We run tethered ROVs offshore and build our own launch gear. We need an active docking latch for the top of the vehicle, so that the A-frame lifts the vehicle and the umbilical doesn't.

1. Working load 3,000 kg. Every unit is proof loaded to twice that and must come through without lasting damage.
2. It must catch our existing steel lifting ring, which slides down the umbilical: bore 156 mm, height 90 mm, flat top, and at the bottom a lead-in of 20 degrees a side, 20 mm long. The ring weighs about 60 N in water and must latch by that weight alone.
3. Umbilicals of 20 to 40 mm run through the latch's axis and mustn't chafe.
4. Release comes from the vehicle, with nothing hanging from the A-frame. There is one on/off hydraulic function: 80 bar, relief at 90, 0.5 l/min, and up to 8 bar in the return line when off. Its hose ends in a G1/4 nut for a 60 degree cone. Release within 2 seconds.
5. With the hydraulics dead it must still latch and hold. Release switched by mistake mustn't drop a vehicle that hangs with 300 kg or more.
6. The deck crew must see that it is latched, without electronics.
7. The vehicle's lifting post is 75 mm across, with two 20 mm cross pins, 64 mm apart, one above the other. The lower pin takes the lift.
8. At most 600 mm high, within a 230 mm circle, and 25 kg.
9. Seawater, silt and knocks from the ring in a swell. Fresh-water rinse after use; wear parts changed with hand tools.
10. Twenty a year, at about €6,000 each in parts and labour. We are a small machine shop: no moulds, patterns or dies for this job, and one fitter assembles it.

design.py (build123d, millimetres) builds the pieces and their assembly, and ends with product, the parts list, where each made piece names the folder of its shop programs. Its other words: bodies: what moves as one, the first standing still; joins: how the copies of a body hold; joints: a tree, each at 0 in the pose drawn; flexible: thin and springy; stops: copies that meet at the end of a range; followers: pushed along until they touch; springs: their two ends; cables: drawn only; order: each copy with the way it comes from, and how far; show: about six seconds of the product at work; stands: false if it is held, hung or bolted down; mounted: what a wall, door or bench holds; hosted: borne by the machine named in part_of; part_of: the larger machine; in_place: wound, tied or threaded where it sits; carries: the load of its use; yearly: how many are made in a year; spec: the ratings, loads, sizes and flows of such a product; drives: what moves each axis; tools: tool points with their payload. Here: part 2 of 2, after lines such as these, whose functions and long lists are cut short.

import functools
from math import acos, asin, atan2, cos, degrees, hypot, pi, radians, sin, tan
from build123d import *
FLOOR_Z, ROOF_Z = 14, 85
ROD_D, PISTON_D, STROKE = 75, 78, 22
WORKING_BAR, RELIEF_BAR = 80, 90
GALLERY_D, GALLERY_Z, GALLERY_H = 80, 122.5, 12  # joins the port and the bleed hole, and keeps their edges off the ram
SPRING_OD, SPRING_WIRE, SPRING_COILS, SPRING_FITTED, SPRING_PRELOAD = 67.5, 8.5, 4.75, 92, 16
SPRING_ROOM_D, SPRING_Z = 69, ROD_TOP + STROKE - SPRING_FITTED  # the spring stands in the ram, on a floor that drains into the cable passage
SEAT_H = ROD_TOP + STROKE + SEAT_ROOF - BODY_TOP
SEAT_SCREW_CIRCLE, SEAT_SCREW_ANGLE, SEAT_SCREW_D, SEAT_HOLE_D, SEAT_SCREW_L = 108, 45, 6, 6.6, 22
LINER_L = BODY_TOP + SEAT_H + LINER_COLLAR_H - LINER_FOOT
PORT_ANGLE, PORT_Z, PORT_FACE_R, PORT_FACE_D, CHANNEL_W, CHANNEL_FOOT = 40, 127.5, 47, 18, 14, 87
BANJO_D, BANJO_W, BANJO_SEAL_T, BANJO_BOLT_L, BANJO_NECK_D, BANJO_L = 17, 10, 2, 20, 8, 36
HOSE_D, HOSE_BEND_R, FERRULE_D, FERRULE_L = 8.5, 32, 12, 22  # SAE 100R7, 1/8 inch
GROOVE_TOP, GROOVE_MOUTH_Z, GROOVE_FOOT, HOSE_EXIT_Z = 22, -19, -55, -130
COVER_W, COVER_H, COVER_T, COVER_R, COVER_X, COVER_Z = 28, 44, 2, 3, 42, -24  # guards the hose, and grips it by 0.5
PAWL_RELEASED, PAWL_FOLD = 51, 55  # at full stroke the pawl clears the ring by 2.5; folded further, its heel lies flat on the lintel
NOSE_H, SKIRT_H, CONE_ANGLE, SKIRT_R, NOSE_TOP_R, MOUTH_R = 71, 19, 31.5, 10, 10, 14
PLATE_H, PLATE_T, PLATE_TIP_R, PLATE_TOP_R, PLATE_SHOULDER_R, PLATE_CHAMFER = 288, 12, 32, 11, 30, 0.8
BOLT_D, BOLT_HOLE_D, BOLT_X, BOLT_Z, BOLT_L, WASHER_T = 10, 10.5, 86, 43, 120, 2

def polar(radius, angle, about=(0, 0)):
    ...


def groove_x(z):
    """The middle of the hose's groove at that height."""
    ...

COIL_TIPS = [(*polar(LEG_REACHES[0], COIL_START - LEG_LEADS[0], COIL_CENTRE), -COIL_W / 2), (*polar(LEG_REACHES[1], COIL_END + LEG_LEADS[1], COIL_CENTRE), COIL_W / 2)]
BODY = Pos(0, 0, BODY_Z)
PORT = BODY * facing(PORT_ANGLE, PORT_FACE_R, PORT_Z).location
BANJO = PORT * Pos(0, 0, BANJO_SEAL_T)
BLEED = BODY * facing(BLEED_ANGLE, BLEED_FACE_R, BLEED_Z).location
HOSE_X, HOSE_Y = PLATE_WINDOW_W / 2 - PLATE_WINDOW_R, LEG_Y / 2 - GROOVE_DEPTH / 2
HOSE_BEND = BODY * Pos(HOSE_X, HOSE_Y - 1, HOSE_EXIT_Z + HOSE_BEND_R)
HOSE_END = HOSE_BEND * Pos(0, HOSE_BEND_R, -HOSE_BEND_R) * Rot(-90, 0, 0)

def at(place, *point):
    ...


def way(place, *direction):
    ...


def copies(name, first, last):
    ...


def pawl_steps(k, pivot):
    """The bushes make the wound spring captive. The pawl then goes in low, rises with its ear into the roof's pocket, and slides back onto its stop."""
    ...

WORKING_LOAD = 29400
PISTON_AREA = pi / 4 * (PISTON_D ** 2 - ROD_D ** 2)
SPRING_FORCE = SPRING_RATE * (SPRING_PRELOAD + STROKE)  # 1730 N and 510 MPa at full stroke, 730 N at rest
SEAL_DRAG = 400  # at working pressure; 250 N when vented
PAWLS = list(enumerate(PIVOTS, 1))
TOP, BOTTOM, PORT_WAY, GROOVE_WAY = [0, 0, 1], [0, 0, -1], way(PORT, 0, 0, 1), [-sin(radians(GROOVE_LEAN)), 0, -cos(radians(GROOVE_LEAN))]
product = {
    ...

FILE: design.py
    "stops": [
        {"joint": "release", "at": 0, "between": ["Slider-1", "Body-1"]},
        {"joint": "release", "at": STROKE, "between": ["Slider-1", "Spring seat-1"]},
        *[{"joint": f"pawl {k}", "at": end, "between": [f"Pawl-{k}", "Body-1"]} for k, _ in PAWLS for end in (0, PAWL_FOLD)],
    ],
    "followers": [{"joint": f"pawl {k}", "between": [f"Pawl-{k}", "Slider-1"], "toward": -1} for k, _ in PAWLS],
    "springs": [
        {"copy": "Return spring-1", "from": ["piston", at(BODY, 0, 0, SPRING_Z)], "to": ["frame", at(BODY, 0, 0, SPRING_Z + SPRING_FITTED)]},
        *[{"copy": f"Pawl spring-{k}", "from": [f"pawl {k}", at(pivot, *COIL_TIPS[0])], "to": ["frame", at(pivot, *COIL_TIPS[1])]} for k, pivot in PAWLS],
    ],
    "cables": [{"d": HOSE_D, "finish": "black rubber", "through": [
        ["frame", at(BANJO, 0, -BANJO_L, BANJO_W / 2), BOTTOM],
        ["frame", at(BODY, groove_x(GROOVE_TOP) - 1, HOSE_Y, GROOVE_TOP + 8), BOTTOM],
        *[["frame", at(BODY, groove_x(z), HOSE_Y, z), GROOVE_WAY] for z in (FLOOR_Z, COVER_Z - COVER_H / 2)],
        ["frame", at(HOSE_BEND, 0, 0, 0), BOTTOM],
        ["frame", at(HOSE_END, 0, 0, 0), way(HOSE_END, 0, 0, 1)]]}],
    "drives": [{"joint": "release", "by": ["Body-1", "Slider-1"], "speed": 15, "brake": False,
                "rated": (WORKING_BAR / 10 * PISTON_AREA - SPRING_FORCE - SEAL_DRAG) // 50 * 50, "peak": (RELIEF_BAR / 10 * PISTON_AREA - SPRING_FORCE - SEAL_DRAG) // 50 * 50}],
    "tools": [{"on": "Lift plate-1", "at": [0, 0, PLATE_TIP_R], "payload_kg": 3000}],
    "order": [
        {"put": ["Body-1"]},
        {"put": ["Slider band-1"], "in_place": "wound"},  # both bands are cut strips, curled into their grooves
        {"put": ["Wiper-1"], "from": TOP, "travel": 55},
        {"put": ["Rod seal-1"], "from": TOP, "travel": 50},
        {"put": ["Piston seal-1"], "from": TOP, "travel": 15},
        {"put": ["Slider-1"], "from": TOP, "travel": 205},
        {"put": ["Return spring-1"], "from": TOP, "travel": 75},
        {"group": "seat", "steps": [
            {"put": ["Spring seat-1"]},
            {"put": ["Piston wiper-1"], "from": BOTTOM, "travel": 20},
            {"put": ["Piston band-1"], "in_place": "wound"}]},
        {"put": ["@seat"], "from": TOP, "travel": SEAT_H + SPRING_PRELOAD},
        {"put": copies("Seat screw", 1, 4), "from": TOP, "travel": SEAT_H + SEAT_SCREW_L},  # tightened in turn, they draw the seat down on the spring
        {"put": ["Bleed seal-1"], "from": way(BLEED, 0, 0, 1), "travel": 30},
        {"put": ["Bleed screw-1"], "from": way(BLEED, 0, 0, 1), "travel": 40},
        {"group": "banjo", "steps": [
            {"put": ["Banjo bolt-1"]},
            {"put": ["Port seal-2"], "from": way(PORT, 0, 0, -1), "travel": 25},
            {"put": ["Banjo-1"], "from": way(PORT, 0, 0, -1), "travel": 25},
            {"put": ["Port seal-1"], "from": way(PORT, 0, 0, -1), "travel": 15}]},
        {"put": ["@banjo"], "from": PORT_WAY, "travel": 40},
        {"put": ["Hose cover-1"], "from": [0, 1, 0], "travel": 30},
        {"put": copies("Cover screw", 1, 2), "from": [0, 1, 0], "travel": 40},
        *[step for k, pivot in PAWLS for step in pawl_steps(k, pivot)],
        {"put": ["Liner-1"], "from": TOP, "travel": LINER_L + 5},
        {"put": ["Nose-1"], "from": TOP, "travel": NOSE_H},
        {"put": copies("Nose washer", 1, 4), "from": TOP, "travel": 65},
        {"put": copies("Nose screw", 1, 4), "from": TOP, "travel": 80},
        {"put": ["Lift plate-2"], "from": [0, 1, 0], "travel": 45},
        {"put": ["Hose end-1"], "from": [0, -1, 0], "travel": 70},  # the hose's free end is drawn out through the plate's window
        {"put": copies("Washer", 1, 4), "from": [0, 1, 0], "travel": 30},
        {"put": copies("Plate bolt", 1, 4), "from": [0, 1, 0], "travel": BOLT_L + 5},
        {"put": ["Lift plate-1"], "from": [0, -1, 0], "travel": 45},
        {"put": copies("Washer", 5, 8), "from": [0, -1, 0], "travel": 30},
        {"put": copies("Locknut", 1, 4), "from": [0, -1, 0], "travel": 30},
        {"put": ["Bumper-1"], "from": [-1, 0, 0], "travel": 25},
        {"put": copies("Bumper washer", 1, 4), "from": [-1, 0, 0], "travel": 25},
        {"put": copies("Upper bumper screw", 1, 2) + copies("Lower bumper screw", 1, 2), "from": [-1, 0, 0], "travel": 45},
        {"put": ["Bumper-2"], "from": [1, 0, 0], "travel": 25},
        {"put": copies("Bumper washer", 5, 8), "from": [1, 0, 0], "travel": 25},
        {"put": copies("Upper bumper screw", 3, 4) + copies("Lower bumper screw", 3, 4), "from": [1, 0, 0], "travel": 45},
    ],
    "show": [{"move": {"release": STROKE}, "seconds": 1.5}, {"move": {"release": STROKE}, "seconds": 0.7}, {"move": {"release": 0}, "seconds": 1},
             {"move": {"release": STROKE}, "seconds": 1.5}, {"move": {"release": 0}, "seconds": 1.3}],
    "carries": [{"on": copies("Pawl", 1, 3), "newtons": WORKING_LOAD, "way": TOP}],
    "stands": False,
    "mounted": copies("Lift plate", 1, 2),
    "part_of": "ROV",
    "spec": {
        "grams": 24000,
        "work": [{"drive": "release", "by": "fluid", "out": "pawl 1", "travel": PAWL_RELEASED, "rated": round(WORKING_BAR / 10 * PISTON_AREA)}],
        "mates": [["Hose end-1", "G1/4"]],
        "loads": [{"in": "Body-1", "bar": RELIEF_BAR}],
        "flows": [{"of": "oil", "bar": WORKING_BAR, "in": at(BANJO, 0, 6 - BANJO_L, BANJO_W / 2),
                   "out": at(BODY, *polar(GALLERY_D / 2, PORT_ANGLE), PORT_Z), "bore": 1.5}],
    },
}
